**Kick-off: radio-controlled tracked carrier**

We supply machine builders who put their own arms, sprayers and spreaders on a bought base. They want a bare electric chassis on rubber tracks, driven by radio and steered by track speed, ready to bolt onto. Plan for 100 a year, built to order. It is a middle-priced product: cost matters, but a breakdown in a customer's field costs more.

**Work**
- Carry 100 kg, bolted on top by the customer with M8 screws.
- Reach at least 5 km/h on the level.
- Climb a 20 degree slope with full payload, and hold there with the power off.
- Give every road wheel at least 25 mm of sprung travel.
- Keep at least 80 mm clear under the body, standing with full payload.
- Run 1.5 hours on a charge in mixed work.

**Size and mass**
- Pass a 900 mm gate, and be no longer than 1200 mm.
- Put the payload's mounting faces no more than 400 mm above the ground.
- Weigh no more than 130 kg without payload.

**Power and interfaces**
- 48 V supply and 2 kW of drive power in total.
- Feed the payload 24 V at 2 A and a CAN bus through one outside connector.
- Charge with the battery in place.

**Environment and safety**
- Outdoor use in mud, rain and dust: IP54.
- A stop button on the machine takes the power off the drives and holds the machine still. Loss of the radio signal also stops it.
- A dead machine can be freed and towed.

**Service**
- The customer must reach the electronics without unbolting the payload.
- Wear parts are replaced with ordinary workshop tools.

Processes, suppliers and the make-or-buy split are open. Show me what each target decides, and tell me plainly where the design falls short.

## Design

I start from an assumed 110 kg machine plus 100 kg of payload: 210 kg, or 2.06 kN. On 20 degrees the slope takes 2060 × sin 20 = 705 N. With rolling resistance at a tenth of the normal load, another 194 N, the tracks must pull about 900 N together. That and 5 km/h settle the drive.

**Getting two drives across a narrow hull**

I choose a bought endless belt, 142 mm wide, with 33 links of 72 mm. An 11-tooth sprocket moves it 792 mm a turn at a pitch radius of 126 mm. Two 1000 W, 48 V servo motors give 3.18 N m each at 3000 rpm. With a 25:1 reducer at 92 % efficiency that is 73 N m and 120 rpm at each sprocket, so 2 × 73 / 0.126 = 1160 N and 5.7 km/h. At 20:1 the pull drops to 930 N, which leaves almost nothing over the 900 N. At 30:1 the speed drops to 4.75 km/h.

In-line gearmotors would be the simplest. A motor with its brake and encoder is 190 mm long, and only 217 mm lie between the reducer's seat and the hull's centreline. That leaves 27 mm for a reducer. Widening the machine to the full 900 mm adds 59 mm a side, still tight for a two-stage unit, and the gate clearance is gone. So the motors lie lengthwise ahead of right-angle reducers, and the hull stays 450 mm wide.

The sprocket's middle is 103 mm outboard of the reducer's face, too far to hang on the reducer's own bearings. At peak torque (150 N m, limited by the drivers) the belt pulls 1190 N more on one run than on the other. With 350 N of pretension in both runs, the shaft sees about 1.9 kN. I give it its own housing with two 6205 bearings, 38 mm apart. The outer one carries 1.9 × 84.5 / 38 = 4.2 kN, against a static rating of 7.8 kN; at that load it lasts (14 / 4.2)³ = 37 million turns, or 5100 hours at 120 rpm. Bending at that bearing is 1.9 kN × 46.5 mm = 88 N m, or 58 MPa in the 25 mm C45 shaft. Doubled for the bearing's press fit and combined with the torque's 49 MPa of shear, that makes 144 MPa, about half of C45's bending fatigue limit of some 280 MPa.

The housing is sand-cast A356, turned where it seats: two hundred a year justify a pattern but not a die. It and the reducer clamp onto a steel ring welded through the wall and ground parallel, so the rubber gasket lies outside the clamp.

The sprocket is milled from 20 mm nylon. Its six M8 bolts clamp steel sleeves to the hub, so their grip doesn't fade as the nylon creeps.

**Keeping ten wheels on the ground**

Five sprung arms a side would need ten shock absorbers. I use one single arm in front and two arms with two-wheel bogies behind it, so six shock absorbers serve ten road wheels. The bogie's pin rises 33 mm over 20 degrees of arm swing, the front wheel 32 mm.

Each spring is 41 N/mm with 9 mm of preload, about 370 N. It acts 70.5 mm from the pivot, against a bogie load at 90 mm, so an arm leaves its stop at 370 × 70.5 / 90 = 290 N. Laden, an arm carries 2060 / 6 = 343 N on average and sinks about 2 mm. Empty, it carries 180 N and stays on its stop. I accept a firm ride when empty in return for a level deck when loaded.

Arms are 8 mm S355 plates with welded hubs. They turn on 42CrMo4 pins in flanged bushes, packed with grease between an O-ring and a rubber cap. The pins stand in reamed holes through a 3 mm wall and a 5 mm S355 doubler.

The wheels are turned PA6 with twin rims that straddle the belt's guide horns. Rims 18 mm thick would sink and void in a mould. Nylon swells in the wet, so each bearing sits in a tolerance ring that keeps its grip.

The front idler is on a sliding carrier. A spring of about 540 N holds roughly 350 N in the belt and takes up the slack when the arms rise. An M12 screw, turned from the front, moves the spring's seat. In reverse the drive pulls the carrier back 2 mm onto a solid stop.

**A hull that opens under a payload**

The hull is one folded 2 mm sheet for rear panel, floor and nose, between two flat 3 mm sides, all S235. Laser cutting, a press brake and a welding jig suit 100 a year; press tools do not. It is powder-coated after welding, with the seats masked.

The payload bolts to eight blind M8 bosses on bars welded along the walls, so its weight goes straight into the sides. All eight are ahead of the hinge line. The rear lid covers the electronics and opens with the payload on. The antenna stands on the lid, though, and swings forward over the payload, so one taller than about 350 mm can stop the lid before it leans safely past upright. Without a payload it folds flat onto the front deck. Both covers squeeze 4 mm foam down to 2.5 mm steel spacers.

The battery, 48 V and 30 Ah, lies in front under the fixed deck. It is charged through a socket in the nose, but taking it out means removing the payload and the deck. I put the electronics under the lid because they need attention more often.

**Power, stopping and cables**

Current runs from the battery through an 80 A fuse, a panel isolator and a contactor to two drivers. The stop button feeds the contactor coil, the brakes and the drivers' enable inputs, so it works without the processor. Each spring brake holds 4 N m at the motor, 100 N m at the sprocket. Two hold 200 / 0.126 = 1590 N against the slope's 705 N. A latching release on each, under the lid, frees the machine for towing from two eyes on the rear panel.

Cables stay inside the hull and pass the bulkheads in grommets. Motor leads unplug at the drivers. The antenna lead has a slack loop for the opening lid.

**Assembly and service**

The hull is welded, reamed and coated, then gets its pins and panel fittings. The drive housings go on from outside, and the gearmotors come down through the opening. Tensioners, arms, bogies and shock absorbers follow, then sprockets, rollers and idlers. Each belt is worked on with its idler drawn back. Electronics, battery and covers come last. Wheels, belts and shock absorbers all come off from outside; for a bogie's wheels, the belt comes off first, then the shock absorber, then the whole bogie.

**Check against the brief**

- Payload 100 kg: met by calculation, 125 N on each boss with the load centred. Even all 981 N on one M8 thread is 981 / 36.6 = 27 MPa in the screw, and less in the thicker S235 boss, which yields at 235 MPa.
- Speed: met, 5.7 km/h at rated motor speed.
- 20 degree climb and hold: met by calculation, 1160 N against 900 N, and 1590 N against 705 N.
- Sprung travel: met, 32 mm at the front wheels and 33 mm at the bogie pins, less about 2 mm laden on the level. On a 20 degree climb the rear bogies use up an estimated 10 mm of it.
- Ground clearance: met under the hull's floor, 100 mm empty and about 97 mm laden at the tail. At full bump it falls to 67 mm. Not met at the tracks' inner edges, where the front arms' lower ends hang at 63 mm laden. The drive housings beside the tracks clear about 105 mm: their flanges are 140 mm across, just enough to cover the 136 mm gaskets, where 200 mm flanges would hang 30 mm lower, at 75 mm. The arms would need road wheels 17 mm larger in radius, and with them a new suspension layout: does the buyer accept 63 mm there?
- Width and length: met, 782 mm and 1058 mm, over tracks and stop button; with the idlers fully forward the length is 1088 mm.
- Mounting height: met, 336 mm. The tracks rise to 404 mm, so a payload plate must fit in the 498 mm between them or stand on spacers.
- Mass: estimated at 110 kg. The first machine must be weighed; there are 20 kg in hand.
- 48 V and 2 kW: met.
- 1.5 hours: to be tested. 1440 Wh allows a mean draw of 960 W.
- IP54: to be tested.
- Payload supply: met, one socket with 24 V, 2 A and CAN.
- Charging in place: met.
- Access with the payload on: met for the electronics under payloads up to about 350 mm tall that leave the lid room to lean past upright. Missed under a taller one: it can meet the antenna, and the lid, which has no stay, must then be held part open. It could drop on someone's hands or head, so it needs a stay that locks it before the antenna touches. The antenna's tip is 403 mm behind the hinge and 314 mm above it, so it reaches the hinge line at 90 − atan(314 / 403) = 52 degrees. Locking at 45 will do under a payload that stays ahead of that line; the stay's pivot, catch and stowage have to be worked out. The battery stays out of reach until the payload is off; the brief asks for this access only to the electronics.
- Stop button and towing: provided. Stopping on radio loss relies on the receiver's failsafe and is to be tested.
- Workshop tools: met. Pins and wheels come off with spanners, hexagon keys and circlip pliers.
- Cost: not costed. Prices for the bought parts, the hull and the machining have to be added up before release.

Two weak spots remain. At full speed the laden machine carries ½ × 210 × 1.58² = 260 J, and I don't expect one idler to survive taking all of that on a post. It needs a bumper on the hull ahead of the belts, which isn't in the model yet; the length limit leaves 112 mm for it with the idlers fully forward. And when a front arm squeezes its rubber buffer past 20 degrees, it comes within about a millimetre of the idler carrier, so that gap needs checking on the first machine. Before that, the buffer's squeeze under the hardest bump has to be worked out, and a stiffer buffer chosen if the gap can close.

I haven't yet drawn the lid stay into the model below. It isn't released until the stay is in, both weak spots are settled, the cost is added up and the buyer has answered on the front arms.

design.py (build123d, millimetres) builds the pieces and their assembly, and ends with product, the parts list, where each made piece names the folder of its shop programs. Its other words: bodies: what moves as one, the first standing still; joins: how the copies of a body hold; joints: a tree, each at 0 in the pose drawn; stops: copies that meet at the end of a range; loops: pins that close a linkage; couples: gears, screws, belts and cables; rolls: how it runs on the floor; springs: their two ends; cables: drawn only; order: each copy with the way it comes from, and how far; show: about six seconds of the product at work; along: threaded on before the wire is fixed; carries: the load of its use; yearly: how many are made in a year; spec: the ratings, loads, sizes and flows of such a product; drives: what moves each axis; tools: tool points with their payload. Part 1 of 3:

FILE: design.py
import math

from build123d import *


# x runs across, y forward from the sprocket axis, z up from the floor. Sizes in x are those of the right side.

# Hull
HULL_X, REAR, NOSE, FLOOR, TOP = 225, -112, 830, 100, 326
SHOULDER, HEEL, LEDGE = 31, 40, 28  # chamfers above and below the rear panel; flange at each end of the opening
GLACIS_Y, GLACIS_Z = 765, 190
BELLY_T, SIDE_T, DOUBLER_T, BULKHEAD_T, BEND_R = 2, 3, 5, 2, 2.5
INNER_X, DOUBLER_X = HULL_X - SIDE_T, HULL_X + DOUBLER_T
HULL_LINE = [(REAR + SHOULDER + LEDGE, TOP), (REAR + SHOULDER, TOP), (REAR, TOP - SHOULDER), (REAR, FLOOR + HEEL), (REAR + HEEL, FLOOR),
             (GLACIS_Y, FLOOR), (NOSE, GLACIS_Z), (NOSE, TOP), (NOSE - LEDGE, TOP)]
DRIVE_PLATE, EYE_PLATE = (200, 148, SIDE_T), (55, 50, SIDE_T)  # welded inside, under the reducers and the towing eyes
RAIL_W, RAIL_T = 25, 8
RAIL_X, RAIL_FROM, RAIL_TO = INNER_X - RAIL_W / 2, HULL_LINE[0][0], HULL_LINE[-1][0]
WELD_GAP = 0.2

# Lid and front deck
HINGE_Y, HINGE_X, LID_REAR, LID_OPEN = 455, 138, -93, 181.3  # open, the lid lies on the front deck's screws
COVER_T, COVER_GAP, SKIRT, SEAM = 1.5, 0.7, 13, 1
COVER_X = HULL_X + COVER_GAP + COVER_T
GASKET_T, GASKET_W, GASKET_SEATED, COVER_SPACER_D, COVER_HOLE = 4, 12, 2.5, 16, 9  # soft sponge, squeezed down to steel spacers
COVER_Z = TOP + GASKET_SEATED
DECK_Z = COVER_Z + COVER_T
LID_L, DECK_L = HINGE_Y - LID_REAR, NOSE + COVER_GAP + COVER_T - HINGE_Y
COVER_SCREW_L, LID_SCREW_Y, DECK_SCREW_YS = 12, 25, (510, 650, 790)
BOSS_YS, BOSS_D, BOSS_PROUD = (475, 545, 615, 685), 16, 6  # the payload's plate is bolted to eight blind M8 bosses, all ahead of the lid
BOSS_Z, BOSS_HOLE, BOSS_FOOT, BOSS_TAP = DECK_Z + BOSS_PROUD, 13, RAIL_T + 2, (8, 13, 16)  # welded under the rail
HINGE_L, HINGE_W, HINGE_T, KNUCKLE, HINGE_PIN = 100, 75, 2.5, 12, 7
HINGE_HOLES = [(18.4, -38), (25.4, -13), (18.4, 13), (25.4, 38)]  # from the pin, along the pin
TAB_X, TAB_W, TAB_Y, TAB_SCREWS, TAB_HOLE = -134, 40, -79, (-11, 11), 4.5
TAB_LINE = [(8, COVER_T / 2), (-17, COVER_T / 2), (-26, COVER_T / 2 - 9)]
ANTENNA_AT, ANTENNA_H = (126, 52), 320
BULKHEAD_LIP = 30
BULKHEAD_YS = (HINGE_Y + BULKHEAD_LIP / 2, 758)  # front faces
GROMMET_X, GROMMET_Z, GROMMET_D = 40, 280, 30

# Rear panel
PANEL_Z, PANEL_PITCH, EYE_X, EYE_Z, EYE_HOLE, SOCKET_SCREW_HOLE = 243, 83, 192, 174, 8.5, 3.6
DATA_X, ISOLATOR_X, BUTTON_X, STOP_X = ((k - 1.5) * PANEL_PITCH for k in range(4))
SMALL_FLANGE, SMALL_SCREWS, LARGE_FLANGE, LARGE_SCREWS, FITTING_T, SOCKET_D = 36, 28, 44, 35, 3, 24
ISOLATOR_D, ISOLATOR_L, ISOLATOR_STUDS = 34, 52, {"in": 8, "out": -8}  # behind the panel
PANEL_HOLES = [(DATA_X, PANEL_Z, SOCKET_D + 0.3), (ISOLATOR_X, PANEL_Z, ISOLATOR_D + 0.3), (BUTTON_X, PANEL_Z, 19.2), (STOP_X, PANEL_Z, 22.3),
               (-EYE_X, EYE_Z, EYE_HOLE), (EYE_X, EYE_Z, EYE_HOLE)]
CHARGE_AT = (-GROMMET_X, GROMMET_Z)  # in the nose, next to the battery
DATA_SCREWS, ISOLATOR_SCREWS, CHARGE_SCREWS = ([(x + i * span / 2, z + j * span / 2) for i in (-1, 1) for j in (-1, 1)]
                                               for x, z, span in ((DATA_X, PANEL_Z, SMALL_SCREWS), (ISOLATOR_X, PANEL_Z, LARGE_SCREWS), (*CHARGE_AT, LARGE_SCREWS)))
PANEL_SCREWS = DATA_SCREWS + ISOLATOR_SCREWS
NOSE_HOLES = [(*CHARGE_AT, SOCKET_D + 0.3)] + [(x, z, SOCKET_SCREW_HOLE) for x, z in CHARGE_SCREWS]

# Track and sprocket
TRACK_X, TRACK_W, TRACK_PITCH, LINKS, TEETH = 320, 142, 72, 33, 11
CARCASS, LUG_H, HORN_H, OPENING_L, OPENING_W = 12, 14, 18, 32, 26
PITCH_R = TRACK_PITCH * TEETH / (2 * math.pi)
SPROCKET_Z, SPROCKET_T, SPROCKET_TURN = 178, 20, 4
ROOT_R, TIP_R, TOOTH_FOOT, TOOTH_TIP, TOOTH_FILLET = PITCH_R - CARCASS / 2, 137, 25, 11, 4.5
SPOKES, SPOKE_W, WINDOW_RS, WINDOW_FILLET = 6, 22, (45, 100), 9  # a key reaches the housing's screws through the windows

# Drive line
FLANGE_D, FLANGE_T = 140, 21  # the round boss between hull and track; it covers the gasket and keeps the ground clearance
RING_D, RING_T, RING_PROUD = 120, 9.5, 1.5  # a ring welded through the wall and ground parallel: housing and reducer are clamped to its two bare faces
FLANGE_GASKET_T, FLANGE_GASKET_BORE = 2, RING_D + 4  # round the ring, which stops its squeeze
HOUSING_X = HULL_X + RING_PROUD
HOUSING_L, HOUSING_D, SPIGOT_D, SPIGOT_L, SEAT_D, DRIVE_PCD, HOUSING_SCREW_D = 69, 74, 70, 15, 136, 100, 9
DRIVE_BEARING = (25, 52, 15, 33.6, 43.4)  # 6205: bore, outside, width, the rings' facing diameters
DRIVE_BEARING_XS = (228, 266)
SEAL_D, SEAL_W = 35, 7
SHAFT_FROM, SHAFT_TO, SHAFT_SHOULDER = 147, 347, 31
KEY_W, KEY_H, KEY_L, KEY_SEAT, KEY_RISE = 8, 7, 40, 4, 3.3  # DIN 6885 A
KEY_XS = (175, 324)
HUB_X, HUB_L, HUB_D, HUB_FLANGE_D, HUB_FLANGE_T, HUB_PCD, HUB_EDGE = 302, 46, 44, 84, 8, 66, 0.5
END_WASHER_D, END_WASHER_T = 40, 5  # it spans the hub's bore
LIMITER_HOLE, LIMITER_GRIP, LIMITER_BORE = 14, 0.1, 8.5  # the sprocket's bolts clamp steel sleeves to the hub, and these drive the nylon
SLEEVE_X = DRIVE_BEARING_XS[1] + DRIVE_BEARING[2]
RATIO, MOTOR_RPM, MOTOR_NM, GEAR_EFFICIENCY = 25, 3000, 3.18, 0.92
REDUCER_X = HOUSING_X - RING_T
MOTOR_X, MOTOR_Y, MOTOR_L, MOTOR_FRAME, MOTOR_PCD, MOTOR_SPIGOT, MOTOR_SHAFT = 141, 120, 190, 80, 90, 70, 19
MOTOR_OUTLETS, OUTLET_H = {"brake": (124, 12), "encoder": (176, 12)}, 14  # each socket's place from the motor's face, and its thread
GLAND_AT, GLAND_H, RELEASE_AT = 90, 28, 150  # the power lead's gland and the brake's hand release, from the same face

# Wheels
WHEEL_R, IDLER_R, WHEEL_W, RIM_W, DISH = 54, 80, 88, 18, 3
WHEEL_X, ROAD_Z = TRACK_X - WHEEL_W / 2, LUG_H + CARCASS + WHEEL_R
WHEEL_BEARING, IDLER_BEARING = (15, 35, 11, 21.4, 28.6), (20, 47, 14, 28.6, 38.4)  # 6202 and 6204
BEARING_IN = 10
BEARINGS_FROM, BEARINGS_TO = WHEEL_X + BEARING_IN, WHEEL_X + WHEEL_W - BEARING_IN
# The seats are bored in nylon conditioned to outdoor damp. In each lies a tolerance ring, a corrugated spring strip
# that keeps its grip on the bearing when rain or heat opens the seat
WHEEL_GRIP, WAVE_H, WAVE_SQUEEZE, WAVE_W, WAVE_STRIP = 0.1, 0.75, 0.2, 8, 0.3
# Groove: DIN 472 diameter and width; lightening: diameter and circle of six holes
ROAD_WHEEL = dict(radius=WHEEL_R, waist=52, bearing=WHEEL_BEARING, lip=30, groove=(37, 1.6), lightening=(12, 68))
IDLER = dict(radius=IDLER_R, waist=70, bearing=IDLER_BEARING, lip=41, groove=(49.5, 1.85), lightening=(24, 104))
SPACER_D, SPACER_BORE, IDLER_SPACER_D, IDLER_SPACER_BORE, SPACER_EDGE, SLEEVE_EDGE = 20, 15.2, 26, 20.2, 0.3, 0.8
ROLLER_AT, IDLER_AT = (528, 324), (801, 278)

# Suspension
PIVOT_YS, PIVOT_Z, ARM_REACH, FRONT_REACH, ARM_SWING = (149, 415, 628), 152, 90, 82, 20
BOGIE_HANG, ARM_FORK = 35, 42  # a bogie's pin above its axles, and the shock absorber's pin above that
ARM_LOBE, FRONT_LOBE = 17, 14  # the plate's radius round a pin; less at the front arm's upper pin, which rises under the idler's carrier
BOGIE_Z = ROAD_Z + BOGIE_HANG
SHOCK_Z = BOGIE_Z + ARM_FORK
ARM_X, ARM_T, ARM_HUB_X, ARM_HUB_L, ARM_HUB_D = 247, 8, 236.5, 30, 36
FACE_X = ARM_X + ARM_T  # the arms' pins and the top roller's axle stand on this face
BOGIE_SPAN, BOGIE_T, BOGIE_TILT, BOGIE_GAP, BOGIE_TUBE_D, TUBE_PROUD = 126, 5, 10, 2, 28, (3, 7)
BOGIE_RANGE = (-ARM_SWING - BOGIE_TILT, BOGIE_TILT)  # on its arm: it still tilts both ways with the arm fully up
BOGIE_XS = (WHEEL_X - BOGIE_GAP - BOGIE_T, WHEEL_X + WHEEL_W + BOGIE_GAP)
TUBE_X, TUBE_L = BOGIE_XS[0] - TUBE_PROUD[0], BOGIE_XS[1] - BOGIE_XS[0] + BOGIE_T + sum(TUBE_PROUD)
ARM_BUSH, BOGIE_BUSH = (20, 23, 11.5, 30, 1.5), (16, 18, 12, 24, 1)  # bore, outside, length, flange, wall
ARM_CORD, BOGIE_CORD, CAP_GRIP, CAP_DEPTH, CAP_T, CAP_STRETCH = 2, 1.5, 6, 6.8, 1.5, 0.03  # each pivot is packed with grease, between an O-ring inboard and a cap outboard
SHOCK_X, SHOCK_EYE_D, SHOCK_EYE_W, SHOCK_PIN_D, SHOCK_LEAN, SHOCK_RISE, STOP_D = 295, 18, 12, 10, 100, 112, 16
SHOCK_L = math.hypot(SHOCK_LEAN, SHOCK_RISE)
SHOCK_BARREL, SHOCK_D, SHOCK_SEAT, EYE_PLAY = 82, 24, 24, 0.4
SPRING_WIRE, SPRING_D, SPRING_COILS, SPRING_FREE, SPRING_FITTED = 5.5, 36, 8, 108, 99
ANCHORS = [(y + ARM_REACH - SHOCK_LEAN, SHOCK_Z + SHOCK_RISE) for y in PIVOT_YS]
ROAD_YS = [y + ARM_REACH + k * BOGIE_SPAN / 2 for y in PIVOT_YS[:2] for k in (-1, 1)] + [PIVOT_YS[2] + FRONT_REACH]
RUN, END_PLAY = 0.04, 0.2
PITCH = {3: 0.5, 4: 0.7, 5: 0.8, 6: 1, 8: 1.25, 10: 1.5, 12: 1.75, 16: 2}

# Roller bracket
BLOCK_T, BOLT_HOLE, WELD_NUT_HOLE, CLAMP_L = FACE_X - DOUBLER_X, 11, 12.5, 50  # the wall's holes take the collars of DIN 929 M10 nuts
BRACKET_BOLTS = [(-22, -52), (22, -52)]

# Sprung tensioner, forward and up from the idler's axis. The carrier slides on a liner under three guides that stay bolted tight;
# a screw, turned from the front, moves the nut on which its spring stands
LINER_T, GUIDE_D, GUIDE_BORE, GUIDE_FLANGE, GUIDE_FLANGE_T, GUIDE_PLAY = 2, 18, 10.5, 30, 4, 0.2
CARRIER_X = DOUBLER_X + LINER_T
CARRIER_FACE, GUIDE_L = CARRIER_X + BLOCK_T, LINER_T + BLOCK_T + GUIDE_PLAY
GUIDES, TRAVEL = [(-12, -53), (-100, -53), (-60, 24)], 30  # each way
CARRIER_NOSE, JACK_DROP, NOTCH_W, NOTCH_FLOOR, NOTCH_R = 35, 21, 25, -18, 5.5
CARRIER_FOOT, ARM_RELIEF = -70, 3  # the lower edge steps up at the rear, and clears the front arm while that squeezes its buffer
CARRIER_LINE = [(-147, CARRIER_FOOT + ARM_RELIEF), (-56, CARRIER_FOOT + ARM_RELIEF), (-46, CARRIER_FOOT), (CARRIER_NOSE, CARRIER_FOOT), (CARRIER_NOSE, 12), (6, 41),
                (-106, 41), (-106, -JACK_DROP), (-147, -JACK_DROP)]
LINER_LINE = [(-170, -70), (20, -70), (20, 36), (-133, 36), (-133, -38), (-170, -38)]
JACK_X, JACK_Z, JACK_HOLE, JACK_L, JACK_SOCKET = CARRIER_X + BLOCK_T / 2, IDLER_AT[1] - JACK_DROP, 13, 200, 32
LUG_FACE, LUG_T, LUG_HOLE, LUG_OUT = -139, 12, 12.2, JACK_X - DOUBLER_X
IDLER_WIRE, IDLER_SPRING_D, IDLER_COILS, IDLER_FREE, IDLER_FITTED = 3.5, 24, 11, 100, 66
RECOIL = 2  # between the nut's sleeve and the carrier: the screw is run in until they meet, and backed off a good turn. The drive's pull in reverse closes it
NUT_SQUARE, NUT_HEAD, NUT_SLEEVE, NUT_BORE = 24, 12, 16, 12.5
NUT_L, NUT_FROM = NUT_HEAD + IDLER_FITTED - RECOIL, NOTCH_FLOOR - IDLER_FITTED - NUT_HEAD

# Pins are turned from hexagon bar, from the collar's inboard face: stud (thread, length), shank, steps (diameter, to), clip (groove, from, width).
# A shank sits in a reamed hole, and the collar and the nut on bare metal.
PIN_HOLE, PIVOT_HOLE, SHANK_L = 14, 18, 6
PIVOT_CLIP_X = ARM_HUB_X + ARM_HUB_L + ARM_BUSH[4] + 1
BOGIE_CLIP_X, SHOCK_CLIP_X = TUBE_X + TUBE_L + BOGIE_BUSH[4], SHOCK_X + SHOCK_EYE_W / 2 + EYE_PLAY
EYE_SEAT_X = SHOCK_X - SHOCK_EYE_W / 2 - EYE_PLAY
AXLE_HEAD, STUD_L = 6, 24
AXLE_X, BOGIE_NUT_X = BOGIE_XS[0] - AXLE_HEAD, BOGIE_XS[1] + BOGIE_T + 0.5
SLIDING_HOLE = SPACER_D + 0.2  # the outer spacer slides in the outer plate, so the welded fork's width doesn't matter
PIVOT_PIN = dict(af=36, collar=ARM_HUB_X - ARM_BUSH[4] - END_PLAY - DOUBLER_X, stud=(16, 28), shank=PIVOT_HOLE - RUN,
                 steps=[(ARM_BUSH[0] - RUN, PIVOT_CLIP_X + 3.8 - DOUBLER_X)], clip=(19, PIVOT_CLIP_X - DOUBLER_X, 1.3))
BOGIE_PIN = dict(af=27, collar=TUBE_X - BOGIE_BUSH[4] - END_PLAY - FACE_X, stud=(12, STUD_L), shank=PIN_HOLE - RUN,
                 steps=[(BOGIE_BUSH[0] - RUN, BOGIE_CLIP_X + 4 - FACE_X)], clip=(15.2, BOGIE_CLIP_X - FACE_X, 1.1))
SHOCK_PIN = dict(af=24, collar=10, stud=(12, STUD_L), shank=PIN_HOLE - RUN,
                 steps=[(STOP_D, EYE_SEAT_X - FACE_X), (SHOCK_PIN_D - RUN, SHOCK_CLIP_X + 3.5 - FACE_X)], clip=(9.6, SHOCK_CLIP_X - FACE_X, 1.1))
SHOCK_ANCHOR = dict(af=24, collar=35, stud=(12, STUD_L), shank=PIN_HOLE - RUN,
                    steps=[(STOP_D, EYE_SEAT_X - DOUBLER_X), (SHOCK_PIN_D - RUN, SHOCK_CLIP_X + 3.5 - DOUBLER_X)], clip=(9.6, SHOCK_CLIP_X - DOUBLER_X, 1.1))
STUB_AXLE = dict(af=24, collar=15, stud=(12, STUD_L), shank=PIN_HOLE - RUN,
                 steps=[(SPACER_D, BEARINGS_FROM - FACE_X), (WHEEL_BEARING[0], BEARINGS_TO - 1 - FACE_X)], nose=(12, 20))
IDLER_AXLE = dict(af=36, collar=15, stud=(16, STUD_L),
                  steps=[(IDLER_SPACER_D, BEARINGS_FROM - CARRIER_FACE), (IDLER_BEARING[0], BEARINGS_TO - 2 - CARRIER_FACE)], nose=(16, 28))
BOGIE_AXLE = dict(af=22, collar=AXLE_HEAD, steps=[(WHEEL_BEARING[0], BOGIE_NUT_X - 1 - AXLE_X)], nose=(12, 20))

# Battery and electrics
STANDOFF_H, STANDOFF_D, CLINCH_D = 10, 7.1, 5.4
BATTERY, BATTERY_Y, PAD_T, TRAY_LIP, STRAP_W, STRAP_FOOT = (320, 230, 125), 608, 3, 22, 70, 26
HANDLE_Y, HANDLE_L, HANDLE_W, HANDLE_H = 100, 130, 20, 30
TRAY_Z = FLOOR + BELLY_T
BATTERY_Z = TRAY_Z + COVER_T + PAD_T
BATTERY_TOP = BATTERY_Z + BATTERY[2]
STRAP_X, STRAP_Z = BATTERY[0] / 2 + 1 + COVER_T / 2, FLOOR + STANDOFF_H
STRAP_HIGH = BATTERY_TOP + 0.75 * PAD_T + COVER_T / 2 - STRAP_Z
STRAP_LINE = [(-STRAP_X - STRAP_FOOT, COVER_T / 2), (-STRAP_X, COVER_T / 2), (-STRAP_X, STRAP_HIGH), (STRAP_X, STRAP_HIGH), (STRAP_X, COVER_T / 2), (STRAP_X + STRAP_FOOT, COVER_T / 2)]
TRAY_Y = BATTERY[1] / 2 + 0.5 + COVER_T / 2
TRAY_LINE = [(-TRAY_Y, TRAY_LIP), (-TRAY_Y, COVER_T / 2), (TRAY_Y, COVER_T / 2), (TRAY_Y, TRAY_LIP)]
STRAP_SCREWS, STRAP_HOLE, TRAY_W = [(i * 177, j * 22) for i in (-1, 1) for j in (-1, 1)], 6, BATTERY[0] - 160
PLATE_T, PLATE_Z = 3, FLOOR + STANDOFF_H
PLATE_TOP = PLATE_Z + PLATE_T
PLATE_LINE = [(-86, -10), (86, -10), (86, 316), (188, 316), (188, 428), (-188, 428), (-188, 316), (-86, 316)]
PLATE_SCREWS = [(i * x, y) for x, y in ((74, 4), (74, 150), (150, 325)) for i in (-1, 1)]
FLOOR_STANDOFFS = PLATE_SCREWS + [(x, BATTERY_Y + y) for x, y in STRAP_SCREWS]
FOOT_T = 4
DRIVER_HOLES = [(i * 64, j * 30) for i in (-1, 1) for j in (-1, 1)]
UNITS = {  # place on the electronics plate, turn, screw holes
    "Motor driver": ([(116, 380, 0), (-116, 380, 180)], DRIVER_HOLES),
    "Fuse holder": ([(20, 380, 0)], [(0, -40), (0, 40)]),
    "Busbar": ([(-20, 380, 0)], [(0, -40), (0, 40)]),
    "Precharge relay": ([(44, 276, 0)], [(-28, 0), (28, 0)]),
    "Contactor": ([(-44, 276, 0)], [(-28, 0), (28, 0)]),
    "Converter": ([(0, 196, 0)], [(-48, 0), (48, 0)]),
    "Converter fuse": ([(70, 197, 0)], [(0, -28), (0, 28)]),
    "Receiver": ([(0, 14, 0)], [(-31, 0), (31, 0)]),
}
UNIT_SCREWS = [(x + u, y + v) for spots, holes in UNITS.values() for x, y, _ in spots for u, v in holes]
DRIVER_SOCKETS, PLUG_GRIP, PLUG_L = {"motor": 40, "encoder": 12, "control": 12}, 8, {12: 40, 40: 80}
CLIP_DROP, RAIL_CLIP_YS, LID_CLIP_YS = 6.5, (90, 210, 330), (200, 290, 385)
BOARD, BOARD_CORNER, BOARD_Y, BOARD_POST = (140, 90, 1.6), 3, 96, 10
BOARD_HOLES = [(i * 65, j * 40) for i in (-1, 1) for j in (-1, 1)]
BOARD_PLUGS = {"supply": (14, 36), "contactor": (-14, 36), "left driver": (-42, 36), "right driver": (42, 36), "left brake": (-58, 12),
               "right brake": (58, 12), "payload": (-42, -36), "receiver": (0, -36), "stop": (44, -36), "precharge": (-58, -14)}

UP, DOWN = (Align.CENTER, Align.CENTER, Align.MIN), (Align.CENTER, Align.CENTER, Align.MAX)


# ---------------------------------------------------------------- plane geometry

def polar(r, degrees, about=(0, 0)):
    return (about[0] + r * math.cos(math.radians(degrees)), about[1] + r * math.sin(math.radians(degrees)))


def bolt_circle(pcd, count, start=0):
    return [polar(pcd / 2, start + k * 360 / count) for k in range(count)]


def inset(line, by):
    """An open polyline moved to its left."""
    ways = [(Vector(*b) - Vector(*a)).normalized() for a, b in zip(line, line[1:])]
    normals = [Vector(-w.Y, w.X) for w in (ways[0], *ways, ways[-1])]
    return [tuple(Vector(*p) + (m + n) * by / (1 + m.dot(n)))[:2] for p, m, n in zip(line, normals, normals[1:])]


def wraps(wheels):
    """For circles (x, y, r) taken anticlockwise: the angles between which a taut band lies on each."""
    leaves = [math.degrees(math.atan2(b[1] - a[1], b[0] - a[0]) - math.acos((a[2] - b[2]) / math.dist(a[:2], b[:2]))) for a, b in zip(wheels, wheels[1:] + wheels[:1])]
    return [(leaves[k - 1], leaves[k - 1] + (leave - leaves[k - 1]) % 360) for k, leave in enumerate(leaves)]


def band(wheels, grow=0):
    """The face inside that band."""
    angles = wraps(wheels)
    arcs = [[polar(r + grow, a, (x, y)) for a in (start, (start + end) / 2, end)] for (x, y, r), (start, end) in zip(wheels, angles)]
    edges = [e for arc, after in zip(arcs, arcs[1:] + arcs[:1]) for e in (Edge.make_three_point_arc(*arc), Edge.make_line(arc[2], after[0]))]
    return Face(Wire(edges))


def bent(line, t):
    """The section of sheet t thick, bent along a centre line."""
    with BuildSketch(mode=Mode.PRIVATE) as section:
        with BuildLine():
            FilletPolyline(*line, radius=BEND_R + t / 2)
        trace(line_width=t)
    return section.sketch


def outline(corners, radius=0):
    """A polygon with rounded corners."""
    with BuildSketch(mode=Mode.PRIVATE) as shape:
        Polygon(*corners, align=None)
        if radius:
            fillet(shape.vertices(), radius)
    return shape.sketch


def turned(*profile):
    """A body of revolution about z through points (radius, z)."""
    with BuildPart(mode=Mode.PRIVATE) as body:
        with BuildSketch(Plane.XZ):
            Polygon(*profile, align=None)
        revolve(axis=Axis.Z)
    return body.part


def ring(bore, outside, length, edge=0):
    with BuildPart(mode=Mode.PRIVATE) as body:
        Cylinder(outside / 2, length, align=UP)
        Cylinder(bore / 2, length, align=UP, mode=Mode.SUBTRACT)
        if edge:
            chamfer(body.edges().filter_by(GeomType.CIRCLE), edge)
    return body.part


def holes(spots):
    """Round faces at (x, y, diameter)."""
    return [Face(Wire.make_circle(d / 2, Plane((x, y, 0)))) for x, y, d in spots]


# ---------------------------------------------------------------- hull

BELLY_LINE = inset(HULL_LINE, BELLY_T / 2)
BLOCK_BOLTS = [(y + u, z + v) for (y, z), spots in ((ROLLER_AT, BRACKET_BOLTS), (IDLER_AT, GUIDES)) for u, v in spots]
PIN_SEATS = [(y, PIVOT_Z, PIVOT_HOLE) for y in PIVOT_YS] + [(y, z, PIN_HOLE) for y, z in ANCHORS]


def make_hull_belly():
    """Rear panel, floor and nose in one folded sheet."""
    with BuildPart() as belly:
        with BuildSketch(Plane.YZ):
            add(bent(BELLY_LINE, BELLY_T))
        extrude(amount=INNER_X, both=True)
        with BuildSketch(Plane.XZ.offset(-REAR)):
            add(holes(PANEL_HOLES + [(x, z, SOCKET_SCREW_HOLE) for x, z in PANEL_SCREWS]))
        extrude(amount=-BELLY_T, mode=Mode.SUBTRACT)
        with BuildSketch(Plane.XZ.offset(-NOSE)):
            add(holes(NOSE_HOLES))
        extrude(amount=BELLY_T, mode=Mode.SUBTRACT)
        with BuildSketch(Plane.XY.offset(FLOOR)):
            add(holes((x, y, STANDOFF_D) for x, y in FLOOR_STANDOFFS))
        extrude(amount=BELLY_T, mode=Mode.SUBTRACT)
    return belly.part


def make_hull_side():
    with BuildPart() as side:
        with BuildSketch():
            add(outline(HULL_LINE[1:-1], BEND_R + BELLY_T))
            add(holes(PIN_SEATS + [(y, z, WELD_NUT_HOLE) for y, z in BLOCK_BOLTS] + [(0, SPROCKET_Z, RING_D + 2 * WELD_GAP)]), mode=Mode.SUBTRACT)
        extrude(amount=SIDE_T)
    return side.part


def make_side_doubler():
    """A top strip with a leg down to each pivot; it spreads the suspension's loads into the wall"""
    back, on, foot, link, low, pad, high = 34, 26, FLOOR + 12, 293, 252, 204, TOP - 11
    (rear, middle, front), end = PIVOT_YS, NOSE - 7
    corners = [(rear - back, foot), (rear + on, foot), (rear + on, link), (middle - back, link), (middle - back, foot), (middle + on, foot), (middle + on, low),
               (front - back, low), (front - back, foot), (front + on, foot), (front + on, pad), (end, pad), (end, high), (rear - back, high)]
    with BuildPart() as doubler:
        with BuildSketch():
            add(outline(corners, 12))
            add(holes(PIN_SEATS + [(y, z, BOLT_HOLE) for y, z in BLOCK_BOLTS]), mode=Mode.SUBTRACT)
        extrude(amount=DOUBLER_T)
    return doubler.part


def make_drive_plate():
    """It shares the track's pull with the wall"""
    length, height, t = DRIVE_PLATE
    with BuildPart() as plate:
        with BuildSketch() as shape:
            Rectangle(length, height)
            chamfer(shape.vertices(), 36)
            fillet(shape.vertices(), 8)
            Circle(RING_D / 2 + WELD_GAP, mode=Mode.SUBTRACT)
        extrude(amount=t)
    return plate.part


def make_drive_ring():
    with BuildPart() as seat:
        with BuildSketch():
            Circle(RING_D / 2)
            add(holes([(0, 0, SPIGOT_D + 0.3)] + [(u, v, HOUSING_SCREW_D) for u, v in bolt_circle(DRIVE_PCD, 6)]), mode=Mode.SUBTRACT)
        extrude(amount=RING_T)
    return seat.part


def make_eye_plate():
    """From the side wall to the towing eye"""
    length, height, t = EYE_PLATE
    with BuildPart() as plate:
        with BuildSketch() as shape:
            Rectangle(length, height, align=(Align.MIN, Align.CENTER))
            fillet(shape.vertices().group_by(Axis.X)[-1], 12)
            add(holes([(INNER_X - EYE_X, 0, EYE_HOLE + 0.5)]), mode=Mode.SUBTRACT)
        extrude(amount=t)
    return plate.part


BULKHEAD_H, LIP_X = TOP - FLOOR - BELLY_T, INNER_X - RAIL_W
BULKHEAD_LINE = [(-BULKHEAD_T / 2, 0), (-BULKHEAD_T / 2, BULKHEAD_H - BULKHEAD_T / 2), (-BULKHEAD_LIP, BULKHEAD_H - BULKHEAD_T / 2)]
BULKHEAD_NOTCH = RAIL_T + 3


def bulkhead_openings():
    with BuildSketch(mode=Mode.PRIVATE) as cut:
        with Locations((-102, 86), (102, 86)):
            RectangleRounded(180, 132, 20)
        add(holes((s * GROMMET_X, GROMMET_Z - TRAY_Z, GROMMET_D) for s in (-1, 1)))
    return cut.sketch


def make_bulkhead():
    """A cross wall with a stiffening lip; both gaskets lie on the rear one's"""
    with BuildPart() as bulkhead:
        with BuildSketch(Plane.YZ):
            add(bent(BULKHEAD_LINE, BULKHEAD_T))
        extrude(amount=LIP_X, both=True)
        Box(2 * INNER_X, BULKHEAD_T, BULKHEAD_H - BULKHEAD_NOTCH, align=(Align.CENTER, Align.MAX, Align.MIN))
        with BuildSketch(Plane.XZ):
            add(bulkhead_openings())
        extrude(amount=BULKHEAD_T, mode=Mode.SUBTRACT)
    return bulkhead.part


RAIL_L = RAIL_TO - RAIL_FROM
RAIL_HOLES, RAIL_SEATS = ([y - RAIL_FROM for y in ys] for ys in ((LID_SCREW_Y, *DECK_SCREW_YS), BOSS_YS))


def make_payload_rail():
    with BuildPart() as rail:
        Box(RAIL_W, RAIL_L, RAIL_T, align=(Align.CENTER, Align.MIN, Align.CENTER))
        with Locations(*[(0, y) for y in RAIL_HOLES]):
            Hole(4)  # M8
        with Locations(*[(0, y) for y in RAIL_SEATS]):
            Hole(BOSS_HOLE / 2)
    return rail.part


BOSS_H, BOSS_EDGE, BOSS_SPIGOT = BOSS_Z - TOP, 0.5, BOSS_HOLE - WELD_GAP
BOSS_LINE = [(BOSS_SPIGOT / 2 - BOSS_EDGE, -BOSS_FOOT), (BOSS_SPIGOT / 2, BOSS_EDGE - BOSS_FOOT), (BOSS_SPIGOT / 2, 0), (BOSS_D / 2, 0),
             (BOSS_D / 2, BOSS_H - BOSS_EDGE), (BOSS_D / 2 - BOSS_EDGE, BOSS_H)]


def make_payload_boss():
    """It stands on the rail and through the deck, higher than the deck's screws"""
    with BuildPart() as boss:
        add(turned((0, -BOSS_FOOT), *BOSS_LINE, (0, BOSS_H)))
        with Locations((0, 0, BOSS_H)):
            add(tapped(*BOSS_TAP), mode=Mode.SUBTRACT)
    return boss.part


def make_tension_lug():
    """Drawn from the wall, with y down."""
    half, root = NUT_SQUARE / 2, 30
    with BuildPart() as lug:
        with BuildSketch() as shape:
            Polygon((0, -root), (LUG_OUT + half, -half), (LUG_OUT + half, half), (0, half), align=None)
            fillet(shape.vertices().group_by(Axis.X)[-1], 8)
            add(holes([(LUG_OUT, 0, LUG_HOLE)]), mode=Mode.SUBTRACT)
        extrude(amount=LUG_T)
    return lug.part


# ---------------------------------------------------------------- lid and deck

CORNER = BEND_R + COVER_T + 1  # the notch that frees two skirts at a corner
HINGE_SCREWS = [(s * HINGE_X + along, off) for s in (1, -1) for off, along in HINGE_HOLES]
DECK_HOLES = ([(x, off, CLINCH_D) for x, off in HINGE_SCREWS]
              + [(s * RAIL_X, y - HINGE_Y, d) for ys, d in ((DECK_SCREW_YS, COVER_HOLE), (BOSS_YS, BOSS_D + 1)) for s in (1, -1) for y in ys])
LID_HOLES = ([(-x, off, CLINCH_D) for x, off in HINGE_SCREWS] + [(s * RAIL_X, HINGE_Y - LID_SCREW_Y, COVER_HOLE) for s in (1, -1)]
             + [(-TAB_X - u, HINGE_Y - TAB_Y, CLINCH_D) for u in TAB_SCREWS] + [(-ANTENNA_AT[0], HINGE_Y - ANTENNA_AT[1], 12.3)])


def skirt_line(edge):
    return [(edge - 2 * CORNER, COVER_T / 2), (edge - COVER_T / 2, COVER_T / 2), (edge - COVER_T / 2, COVER_T - SKIRT)]


def cover(length, spots):
    """A shallow pan with three skirts; y runs from the hinge line."""
    with BuildPart() as pan:
        with Locations((0, SEAM / 2)):
            Box(2 * (COVER_X - CORNER), length - CORNER - SEAM / 2, COVER_T, align=(Align.CENTER, Align.MIN, Align.MIN))
        with BuildSketch(Plane.XZ.offset(-SEAM / 2)):
            add(bent(skirt_line(COVER_X), COVER_T))
            mirror(about=Plane.YZ)
        extrude(amount=length - CORNER - SEAM / 2, dir=(0, 1, 0))
        with BuildSketch(Plane.YZ):
            add(bent(skirt_line(length), COVER_T))
        extrude(amount=COVER_X - CORNER, both=True)
        with BuildSketch():
            add(holes(spots))
        extrude(amount=COVER_T, mode=Mode.SUBTRACT)
    return pan.part


def make_lid():
    return cover(LID_L, LID_HOLES)


def make_front_deck():
    return cover(DECK_L, DECK_HOLES)


def gasket(rear, front, screw_ys, boss_ys=()):
    """A foam frame that lies on the rails, a ledge and the bulkhead's lip"""
    with BuildPart() as frame:
        with BuildSketch():
            with Locations((0, (rear + front) / 2)):
                RectangleRounded(2 * RAIL_X + GASKET_W, front - rear, 4)
                RectangleRounded(2 * RAIL_X - GASKET_W, front - rear - 2 * GASKET_W, 4, mode=Mode.SUBTRACT)
            eyes = [(s * RAIL_X, y, d) for ys, d in ((screw_ys, COVER_SPACER_D + 1), (boss_ys, BOSS_D)) for s in (1, -1) for y in ys]
            add(holes((x, y, RAIL_W) for x, y, _ in eyes))
            add(holes(eyes), mode=Mode.SUBTRACT)
        extrude(amount=GASKET_T)
    return frame.part


def make_cover_spacer():
    return ring(COVER_HOLE, COVER_SPACER_D, GASKET_SEATED)


def make_lid_gasket():
    return gasket(RAIL_FROM - GASKET_W - 4, HINGE_Y - SEAM, [LID_SCREW_Y])


def make_deck_gasket():
    return gasket(HINGE_Y + SEAM, RAIL_TO + GASKET_W + 6, DECK_SCREW_YS, BOSS_YS)


def make_lid_tab():
    with BuildPart() as tab:
        with BuildSketch(Plane.YZ):
            add(bent(TAB_LINE, COVER_T))
        extrude(amount=TAB_W / 2, both=True)
        with Locations(*[(u, 0) for u in TAB_SCREWS]):
            Hole(TAB_HOLE / 2)
    return tab.part


def hinge_leaf(side, knuckles):
    step, leaf_w = HINGE_L / 5, (HINGE_W - KNUCKLE) / 2 - 0.2
    with BuildPart(mode=Mode.PRIVATE) as leaf:
        with Locations((side * (HINGE_W - leaf_w) / 2, 0)):
            Box(leaf_w, HINGE_L, HINGE_T, align=UP)
        fillet(leaf.edges().filter_by(Axis.Z).group_by(Axis.X)[-1 if side > 0 else 0], 4)
        for k in knuckles:
            y, wide = (k - 2) * step, step - 0.15 * (0 < k < 4)
            with Locations((side * (KNUCKLE / 4 + 0.1), y)):
                Box(KNUCKLE / 2 + 0.2, wide, HINGE_T, align=UP)
            with Locations((0, y, KNUCKLE / 2)):
                Cylinder(KNUCKLE / 2, wide, rotation=(90, 0, 0))
        with Locations(*[(side * x, y, HINGE_T) for x, y in HINGE_HOLES]):
            CounterSinkHole(2.25, 4.48, counter_sink_angle=90)
    return leaf.part


def make_hinge_fixed_leaf():
    with BuildPart() as leaf:
        add(hinge_leaf(-1, (0, 2, 4)))
        with Locations((0, 0, KNUCKLE / 2)):
            Cylinder(HINGE_PIN / 2, HINGE_L, rotation=(90, 0, 0))
    return leaf.part


def make_hinge_moving_leaf():
    with BuildPart() as leaf:
        add(hinge_leaf(1, (1, 3)))
        with Locations((0, 0, KNUCKLE / 2)):
            Cylinder(HINGE_PIN / 2 + 0.03, HINGE_L, rotation=(90, 0, 0), mode=Mode.SUBTRACT)
    return leaf.part


# ---------------------------------------------------------------- track

BELT = [(y, z, r + CARCASS / 2) for y, z, r in [(0, SPROCKET_Z, ROOT_R), (ROAD_YS[0], ROAD_Z, WHEEL_R), (ROAD_YS[-1], ROAD_Z, WHEEL_R), (*IDLER_AT, IDLER_R), (*ROLLER_AT, WHEEL_R)]]


def belt_stations(shift):
    """A place on the cord line at every link, shift past the middle of its opening: x along the belt, z out of it."""
    angles, runs = wraps(BELT), []
    for k, ((y, z, r), (start, end)) in enumerate(zip(BELT, angles)):
        after = BELT[(k + 1) % len(BELT)]
        runs.append((math.radians(end - start) * r, math.dist(polar(r, end, (y, z)), polar(after[2], end, after[:2]))))
    total = sum(map(sum, runs))
    first = math.radians((SPROCKET_TURN - angles[0][0]) % (360 / TEETH)) * PITCH_R
    for link in range(LINKS):
        s = (first + shift + link * total / LINKS) % total
        for (y, z, r), (start, end), (arc, straight) in zip(BELT, angles, runs):
            if s < arc + straight:
                angle = start + math.degrees(min(s, arc) / r)
                spot = polar(max(s - arc, 0), angle + 90, polar(r, angle, (y, z)))
                yield Location(Plane(spot, x_dir=polar(1, angle + 90), z_dir=polar(1, angle)))
                break
            s -= arc + straight


def track_lug():
    """A pair of L-shaped tread blocks, one each side of the middle groove."""
    def plan(draft):
        half, short, groove, step, edge = 29 - draft, 7 - draft, OPENING_W / 2 + 1 + draft / 2, 29 + draft, TRACK_W / 2 - 1 - 1.5 * draft
        return [(-half, groove), (short, groove), (short, step), (half, step), (half, edge), (-half, edge)]
    with BuildPart(mode=Mode.PRIVATE) as lug:
        for level, draft in ((-3, 0), (CARCASS / 2, 0), (CARCASS / 2 + LUG_H + 1, 4)):
            with BuildSketch(Plane.XY.offset(level)):
                Polygon(*plan(draft), align=None)
        loft(ruled=True)
        mirror(about=Plane.XZ)
    return lug.part


def track_horns():
    """The two guide horns of a link's core bar"""
    with BuildPart(mode=Mode.PRIVATE) as horns:
        for level, length, width in ((0, 30, 9.5), (-CARCASS / 2 - HORN_H, 12, 6)):
            with BuildSketch(Plane.XY.offset(level)):
                with Locations((0, OPENING_W / 2 + 5.5)):
                    Rectangle(length, width)
        loft()
        mirror(about=Plane.XZ)
    return horns.part


def make_track():
    with BuildPart() as track:
        extrude(band(BELT, CARCASS / 2).cut(band(BELT, -CARCASS / 2)), amount=TRACK_W / 2, both=True)
        with Locations(*belt_stations(48)):
            add(track_lug())
        extrude(band(BELT, CARCASS / 2 + LUG_H), amount=TRACK_W, both=True, mode=Mode.INTERSECT)
        with Locations(*belt_stations(TRACK_PITCH / 2)):
            add(track_horns())
        with Locations(*belt_stations(0)):
            Box(OPENING_L, OPENING_W, 2 * CARCASS, mode=Mode.SUBTRACT)
    return track.part


def sprocket_outline():
    foot = math.sqrt(ROOT_R**2 - (TOOTH_FOOT / 2) ** 2)
    lean = (TOOTH_FOOT - TOOTH_TIP) / 2 / (TIP_R - foot)
    with BuildSketch(mode=Mode.PRIVATE) as wheel:
        Circle(ROOT_R)
        with PolarLocations(0, TEETH):
            Polygon((foot - 3, -TOOTH_FOOT / 2 - 3 * lean), (TIP_R, -TOOTH_TIP / 2), (TIP_R, TOOTH_TIP / 2), (foot - 3, TOOTH_FOOT / 2 + 3 * lean), align=None)
        fillet(wheel.vertices(), TOOTH_FILLET)
    return wheel.sketch


def sprocket_windows():
    with BuildSketch(mode=Mode.PRIVATE) as windows:
        Circle(WINDOW_RS[1])
        Circle(WINDOW_RS[0], mode=Mode.SUBTRACT)
        with PolarLocations(0, SPOKES):
            Rectangle(TIP_R, SPOKE_W, align=(Align.MIN, Align.CENTER), mode=Mode.SUBTRACT)
        fillet(windows.vertices(), WINDOW_FILLET)
    return windows.sketch


def make_sprocket():
    with BuildPart() as sprocket:
        with BuildSketch():
            add(sprocket_outline())
            add(sprocket_windows(), mode=Mode.SUBTRACT)
            add(holes([(0, 0, HUB_D)] + [(u, v, LIMITER_HOLE) for u, v in bolt_circle(HUB_PCD, 6)]), mode=Mode.SUBTRACT)
        extrude(amount=SPROCKET_T)
    return sprocket.part


# ---------------------------------------------------------------- drive line

HOUSING_SEAT, HOUSING_GROOVE, HOUSING_LIP_D = DRIVE_BEARING_XS[0] - HOUSING_X, (55, SLEEVE_X - HOUSING_X, 2.15), 45
HOUSING_BACK = [(SPIGOT_D / 2 - 1, -SPIGOT_L), (SPIGOT_D / 2, 1 - SPIGOT_L), (SPIGOT_D / 2, 0), (FLANGE_D / 2 - 1, 0), (FLANGE_D / 2, 1), (FLANGE_D / 2, FLANGE_T - 8)]
HOUSING_FRONT = [(HOUSING_D / 2 - 2, HOUSING_L), (HOUSING_D / 2, HOUSING_L - 2), (HOUSING_D / 2, FLANGE_T + 4), (HOUSING_D / 2 + 4, FLANGE_T),
                 (FLANGE_D / 2 - 4, FLANGE_T), (FLANGE_D / 2 - 2, FLANGE_T - 2), (FLANGE_D / 2 - 2, FLANGE_T - 7), (FLANGE_D / 2 - 1, FLANGE_T - 7), (FLANGE_D / 2, FLANGE_T - 8)]
SEAT_R = (DRIVE_BEARING[1] - 0.02) / 2  # N7
HOUSING_BORE = [(SEAT_R + 0.6, HOUSING_L), (SEAT_R, HOUSING_L - 1.6), (SEAT_R, HOUSING_SEAT), (HOUSING_LIP_D / 2, HOUSING_SEAT), (HOUSING_LIP_D / 2, -SPIGOT_L)]


def make_drive_housing():
    groove, groove_z, groove_w = HOUSING_GROOVE
    with BuildPart() as housing:
        add(turned(*HOUSING_BACK, *HOUSING_FRONT[-2::-1], *HOUSING_BORE))
        with Locations((0, 0, groove_z)):
            Cylinder(groove / 2, groove_w, align=UP, mode=Mode.SUBTRACT)  # DIN 472
        with Locations(*bolt_circle(DRIVE_PCD, 6)):
            Hole(HOUSING_SCREW_D / 2)
    return housing.part


def make_flange_gasket():
    with BuildPart() as sheet:
        with BuildSketch():
            Circle(SEAT_D / 2)
            Circle(FLANGE_GASKET_BORE / 2, mode=Mode.SUBTRACT)
        extrude(amount=FLANGE_GASKET_T)
    return sheet.part


SHAFT_L, SHAFT_SLIDE, SHAFT_TAP = SHAFT_TO - SHAFT_FROM, DRIVE_BEARING[0] - 0.02, (10, 26, 32)  # thread, its depth, drilled depth
SHAFT_SEATS = [x - SHAFT_FROM for x in (DRIVE_BEARING_XS[0] - 1, DRIVE_BEARING_XS[0] + DRIVE_BEARING[2], DRIVE_BEARING_XS[1], SLEEVE_X - 1)]
SHAFT_LINE = [(SHAFT_SLIDE / 2 - 1, 0), (SHAFT_SLIDE / 2, 1), (SHAFT_SLIDE / 2, SHAFT_SEATS[0] - 1), (DRIVE_BEARING[0] / 2, SHAFT_SEATS[0]), (DRIVE_BEARING[0] / 2, SHAFT_SEATS[1]),
              (SHAFT_SHOULDER / 2, SHAFT_SEATS[1]), (SHAFT_SHOULDER / 2, SHAFT_SEATS[2]), (DRIVE_BEARING[0] / 2, SHAFT_SEATS[2]), (DRIVE_BEARING[0] / 2, SHAFT_SEATS[3]),
              (SHAFT_SLIDE / 2, SHAFT_SEATS[3] + 1), (SHAFT_SLIDE / 2, SHAFT_L - 1), (SHAFT_SLIDE / 2 - 1, SHAFT_L)]
KEY_FLOOR = DRIVE_BEARING[0] / 2 - KEY_SEAT


def tapped(d, thread, drilled):
    """A blind tapped hole down from z = 0, with the drill's point."""
    core = (d - PITCH[d]) / 2
    return turned((0, 0), (d / 2, 0), (d / 2, -thread), (core, -thread), (core, -drilled), (0, -drilled - 0.6 * core))


def make_drive_shaft():
    with BuildPart() as shaft:
        add(turned((0, 0), *SHAFT_LINE, (0, SHAFT_L)))
        with BuildSketch(Plane.YZ.offset(KEY_FLOOR)):
            with Locations(*[(0, x - SHAFT_FROM) for x in KEY_XS]):
                SlotOverall(KEY_L, KEY_W, rotation=90)  # DIN 6885 A
        extrude(amount=2 * KEY_SEAT, mode=Mode.SUBTRACT)
        with Locations((0, 0, SHAFT_L)):
            add(tapped(*SHAFT_TAP), mode=Mode.SUBTRACT)
    return shaft.part


SLEEVE_L, HUB_PILOT = HUB_X - SLEEVE_X, HUB_D - 0.05
HUB_LINE = [(HUB_PILOT / 2 - 1, HUB_L), (HUB_PILOT / 2, HUB_L - 1), (HUB_PILOT / 2, HUB_FLANGE_T), (HUB_FLANGE_D / 2 - HUB_EDGE, HUB_FLANGE_T),
            (HUB_FLANGE_D / 2, HUB_FLANGE_T - HUB_EDGE), (HUB_FLANGE_D / 2, HUB_EDGE), (HUB_FLANGE_D / 2 - HUB_EDGE, 0)]


def make_seal_sleeve():
    return ring(DRIVE_BEARING[0], SEAL_D, SLEEVE_L, SLEEVE_EDGE)


def make_sprocket_hub():
    bore = DRIVE_BEARING[0] / 2
    with BuildPart() as hub:
        add(turned(*HUB_LINE, (bore + HUB_EDGE, 0), (bore, HUB_EDGE), (bore, HUB_L - HUB_EDGE), (bore + HUB_EDGE, HUB_L)))
        Box(bore + KEY_RISE, KEY_W, HUB_L, align=(Align.MIN, Align.CENTER, Align.MIN), mode=Mode.SUBTRACT)  # DIN 6885
        with Locations(*bolt_circle(HUB_PCD, 6)):
            Cylinder(4, HUB_FLANGE_T, align=UP, mode=Mode.SUBTRACT)  # M8
    return hub.part


# The reducer is drawn from its output flange: z outboard, x toward the motor.
GEAR_Z, REDUCER_FLANGE_T, RECESS, OUTPUT_D, INPUT_D = MOTOR_X - REDUCER_X, 16, 6.5, 40, 32
INPUT_PLANE = Plane((0, 0, GEAR_Z), x_dir=(0, 1, 0), z_dir=(1, 0, 0))


def make_reducer_case():
    with BuildPart() as case:
        Cylinder(60, REDUCER_FLANGE_T, align=DOWN)
        Cylinder(41, 32, align=DOWN)
        with BuildSketch(Plane.XY.offset(GEAR_Z)):
            RectangleRounded(100, 100, 16)
        extrude(amount=48, both=True)
        with Locations(INPUT_PLANE):
            Cylinder(41, MOTOR_Y - 14, align=UP)
        with BuildSketch(INPUT_PLANE.offset(MOTOR_Y)):
            RectangleRounded(MOTOR_FRAME + 4, MOTOR_FRAME + 4, 8)
        extrude(amount=-14)
        with Locations((0, 0, GEAR_Z)):
            Cylinder(44, 70, mode=Mode.SUBTRACT)  # room for the bevel wheel
        Cylinder(OUTPUT_D / 2 + 0.03, 42 - GEAR_Z, align=DOWN, mode=Mode.SUBTRACT)
        Cylinder(SPIGOT_D / 2 + 0.03, RECESS, align=DOWN, mode=Mode.SUBTRACT)
        with Locations(INPUT_PLANE):
            Cylinder(INPUT_D / 2 + 0.03, MOTOR_Y, align=UP, mode=Mode.SUBTRACT)
            with Locations((0, 0, 70)):
                Cylinder(34, 24, mode=Mode.SUBTRACT)  # room for the planetary stage
            with Locations((0, 0, MOTOR_Y)):
                Cylinder(MOTOR_SPIGOT / 2 + 0.03, 4, align=DOWN, mode=Mode.SUBTRACT)
                with Locations(*bolt_circle(MOTOR_PCD, 4, 45)):
                    Cylinder(3, 14, align=DOWN, mode=Mode.SUBTRACT)
        with Locations(*bolt_circle(DRIVE_PCD, 6)):
            Cylinder(4, REDUCER_FLANGE_T, align=DOWN, mode=Mode.SUBTRACT)
    return case.part


def make_reducer_output():
    """Hollow keyed shaft with the bevel wheel."""
    bore, r = DRIVE_BEARING[0] / 2, OUTPUT_D / 2
    wheel_line = [(r, 34.9), (25, 34.9), (25, 21), (42, 21), (42, 9), (28, 6), (r, 6), (r, -41.9), (bore, -41.9)]
    with BuildPart() as sleeve:
        add(turned((bore, -RECESS - 1), (bore + 0.5, -RECESS - 0.5), (r, -RECESS - 0.5), *[(radius, GEAR_Z + z) for radius, z in wheel_line]))
        Box(bore + KEY_RISE, KEY_W, -2 * GEAR_Z, align=(Align.MIN, Align.CENTER, Align.MAX), mode=Mode.SUBTRACT)
    return sleeve.part


def make_reducer_input():
    """Motor coupling, planet carrier and bevel pinion, along z from the output axis."""
    r = INPUT_D / 2
    with BuildPart() as shaft:
        add(turned((0, 28), (5.5, 28), (8.5, 42), (8.5, 46), (r, 46), (r, 58.1), (33, 58.1), (33, 81.9), (r, 81.9), (r, MOTOR_Y - 6),
                   (MOTOR_SHAFT / 2, MOTOR_Y - 6), (MOTOR_SHAFT / 2, MOTOR_Y - 37), (0, MOTOR_Y - 37)))
        with Locations((0, 0, MOTOR_Y - 36)):
            Box(MOTOR_SHAFT / 2 + 2.8, 6, 36, align=(Align.MIN, Align.CENTER, Align.MIN), mode=Mode.SUBTRACT)
    return shaft.part

def keyed_socket(d, height):
    """A threaded circular socket below z = 0, with the keyway that turns its plug the right way."""
    with BuildPart(mode=Mode.PRIVATE) as socket:
        add(turned((0, -height), (d / 2, -height), (d / 2, -0.5), (d / 2 - 0.5, 0), (d / 2 - 1.5, 0), (d / 2 - 2, -0.5), (d / 2 - 2, -6), (0, -6)))
        with Locations((d / 2 - 2, 0)):
            Box(2, 2, 6, align=DOWN, mode=Mode.SUBTRACT)
    return socket.part


def circular_plug(d):
    """Its plug: coupling nut, keyed insert and cable gland."""
    r, top = d / 2, PLUG_L[d] - PLUG_GRIP
    with BuildPart() as plug:
        add(turned((0, -5.5), (r - 2.5, -5.5), (r - 2.1, -5), (r - 2.1, 0), (r, 0), (r, -PLUG_GRIP), (r + 2, -PLUG_GRIP), (r + 2, 3), (r + 0.5, 3), (r + 0.5, top - 7), (r - 1.5, top), (0, top)))
        with Locations((r - 2, 0)):
            Box(1.8, 1.8, 5, align=DOWN)
    return plug.part


# The motor is drawn from its flange: z toward its tail, y up.
def make_motor_case():
    with BuildPart() as case:
        with BuildSketch():
            RectangleRounded(MOTOR_FRAME, MOTOR_FRAME, 6)
        extrude(amount=8)
        with BuildSketch(Plane.XY.offset(8)) as barrel:
            Rectangle(MOTOR_FRAME, MOTOR_FRAME)
            chamfer(barrel.vertices(), 26)
            Circle(38)
        extrude(amount=MOTOR_L - 8)
        Cylinder(MOTOR_SPIGOT / 2, 3, align=DOWN)
        for z, d in MOTOR_OUTLETS.values():
            with Locations(Location((0, MOTOR_FRAME / 2, z), (-90, 0, 0))):
                Box(d + 6, d + 6, 5, align=UP)
                with Locations((0, 0, OUTLET_H)):
                    add(keyed_socket(d, OUTLET_H))
        with Locations(Location((0, MOTOR_FRAME / 2, GLAND_AT), (-90, 0, 0))):
            Box(28, 28, 5, align=UP)
            add(hexagon(24, GLAND_H - 8))
            Cone(11, 8, GLAND_H, align=UP)
        add(turned((0, -3), (10.03, -3), (10.03, 12), (35, 12), (35, 120), (10.03, 120), (10.03, 128), (35, 128), (35, MOTOR_L - 3), (0, MOTOR_L - 3)), mode=Mode.SUBTRACT)
        with Locations(*bolt_circle(MOTOR_PCD, 4, 45)):
            Cylinder(3.3, 8, align=UP, mode=Mode.SUBTRACT)
    return case.part


def make_motor_stator():
    return turned((23, 16), (32, 16), (32, 26), (35, 26), (35, 106), (32, 106), (32, 116), (23, 116), (23, 106), (21, 106), (21, 26), (23, 26))


def make_motor_rotor():
    with BuildPart() as rotor:
        add(turned((0, -35), (MOTOR_SHAFT / 2 - 0.5, -35), (MOTOR_SHAFT / 2, -34.5), (MOTOR_SHAFT / 2, -3), (10, -3), (10, 12.1), (13, 12.1), (13, 26), (20.4, 26), (20.4, 106),
                   (13, 106), (13, 119.9), (10, 119.9), (10, 128), (7, 128), (7, 164), (4, 164), (4, 182), (0, 182)))
        with BuildSketch(Plane.YZ.offset(MOTOR_SHAFT / 2 - 3.5)):
            with Locations((0, -20)):
                SlotOverall(25, 6, rotation=90)  # the key that comes with it
        extrude(amount=6)
    return rotor.part


def make_brake_disc():
    return turned((7, 128.1), (30, 128.1), (30, 133), (11, 133), (11, 144), (7, 144))


def make_brake_coil():
    return turned((12, 133.1), (35, 133.1), (35, 162), (12, 162))


def make_brake_lever():
    """The hand release: a stirrup that is latched over to free the rotor, so that the chassis can be towed without power."""
    half, bar, high = MOTOR_FRAME / 2, 4, MOTOR_FRAME / 2 + 10
    with BuildPart() as lever:
        with BuildSketch(Plane.XY.offset(RELEASE_AT)):
            with Locations((0, -8)):
                Rectangle(2 * (half + bar), high + 8, align=(Align.CENTER, Align.MIN))
                Rectangle(2 * half, high + 8 - bar, align=(Align.CENTER, Align.MIN), mode=Mode.SUBTRACT)
        extrude(amount=6, both=True)
        with Locations(Location((0, high, RELEASE_AT), (-90, 0, 0))):
            add(turned((0, 0), (3, 0), (3, 20), (6, 22), (7, 38), (5, 40), (0, 40)))
    return lever.part


def make_encoder():
    with BuildPart() as encoder:
        add(turned((4.1, 167), (22, 167), (22, 185), (35, 185), (35, MOTOR_L - 3), (0, MOTOR_L - 3), (0, 183), (4.1, 183)))
    return encoder.part


# ---------------------------------------------------------------- wheels and suspension

RIM_EDGE, DISH_RIM, GROOVE_Z = 2, 10, WHEEL_W - BEARING_IN


def wheel_rim(radius, waist):
    return [(radius - DISH_RIM - DISH, DISH), (radius - DISH_RIM, 0), (radius - RIM_EDGE, 0), (radius, RIM_EDGE), (radius, RIM_W), (waist / 2, RIM_W)]


def wheel_seat(bearing, lip):
    r = (bearing[1] - WHEEL_GRIP) / 2
    return [(r + 0.8, WHEEL_W - DISH), (r, WHEEL_W - DISH - 0.8), (r, BEARING_IN), (lip / 2, BEARING_IN), (lip / 2, DISH)]


def wave_grooves(bearing):
    """The tolerance rings' grooves, as (diameter, from, width)."""
    wide = WAVE_W + END_PLAY
    return [(bearing[1] + 2 * (WAVE_H - WAVE_SQUEEZE), middle - wide / 2, wide) for middle in (BEARING_IN + bearing[2] / 2, GROOVE_Z - bearing[2] / 2)]


def wheel(radius, waist, bearing, lip, groove, lightening):
    """Twin rims that straddle the belt's horns; one bore, with a lip at one end and a circlip at the other"""
    rim = wheel_rim(radius, waist)
    with BuildPart() as body:
        add(turned(*rim, *[(r, WHEEL_W - z) for r, z in rim[::-1]], *wheel_seat(bearing, lip)))
        for d, start, width in [(groove[0], GROOVE_Z, groove[1]), *wave_grooves(bearing)]:
            with Locations((0, 0, start)):
                Cylinder(d / 2, width, align=UP, mode=Mode.SUBTRACT)
        with Locations(*bolt_circle(lightening[1], 6)):
            Hole(lightening[0] / 2)
    return body.part


def tolerance_ring(bearing):
    """Sprung into its groove, with its waves at their free height"""
    r = wave_grooves(bearing)[0][0] / 2
    with BuildPart() as strip:
        Cylinder(r, WAVE_W)
        Cylinder(r - WAVE_STRIP, WAVE_W, mode=Mode.SUBTRACT)
        with PolarLocations(r - WAVE_H, 18, 10):
            Box(WAVE_H - WAVE_STRIP / 2, 1.5, WAVE_W - 2.5, align=(Align.MIN, Align.CENTER, Align.CENTER))
        with Locations((r, 0)):
            Box(2, 2, WAVE_W, mode=Mode.SUBTRACT)
    return strip.part


def make_road_wheel():
    return wheel(**ROAD_WHEEL)


def make_idler():
    return wheel(**IDLER)


MID_SPACER_L, IDLER_SPACER_L = (BEARINGS_TO - BEARINGS_FROM - 2 * bearing[2] for bearing in (WHEEL_BEARING, IDLER_BEARING))
END_SPACER_L, OUTER_SPACER_L = BEARING_IN + BOGIE_GAP, BOGIE_NUT_X - BEARINGS_TO


def make_bearing_spacer():
    return ring(SPACER_BORE, SPACER_D, MID_SPACER_L, SPACER_EDGE)


def make_idler_spacer():
    return ring(IDLER_SPACER_BORE, IDLER_SPACER_D, IDLER_SPACER_L, SPACER_EDGE)


def make_end_spacer():
    return ring(SPACER_BORE, SPACER_D, END_SPACER_L, SPACER_EDGE)


def make_outer_spacer():
    return ring(SPACER_BORE, SPACER_D, OUTER_SPACER_L, SPACER_EDGE)


def relief(d):
    """Diameter and width of the undercut behind a thread."""
    return round(d - 1.4 * PITCH[d], 1), 2 * PITCH[d]


def pin_ends(af, collar, steps, stud=None, shank=None, nose=None, clip=None):
    """A pin's outline from each tip to its collar, as (radius, z), and its grooves as (diameter, from, width)."""
    corner, grooves, front, start = 0.6 * af, [clip] if clip else [], [], collar
    for d, end in steps + ([(nose[0], steps[-1][1] + nose[1])] if nose else []):
        edge = 1.3 if nose and d == nose[0] else 0.5
        front, start = [(d / 2 - edge, end), (d / 2, end - edge), (d / 2, start)] + front, end
    front += [(af / 2, collar), (corner, collar - (corner - af / 2) / 2)]
    back = [(af / 2, 0), (corner, (corner - af / 2) / 2)]
    if nose:
        grooves.append((relief(nose[0])[0], steps[-1][1], relief(nose[0])[1]))
    if stud:
        (d, length), neck = stud, SHANK_L if shank else 0
        if shank:
            back = [(shank / 2 - 0.5, -neck), (shank / 2, 0.5 - neck), (shank / 2, 0)] + back
        back = [(d / 2 - 1.3, -length), (d / 2, 1.3 - length), (d / 2, -neck)] + back
        grooves.append((relief(d)[0], -neck - relief(d)[1], relief(d)[1]))
    return front, back, grooves
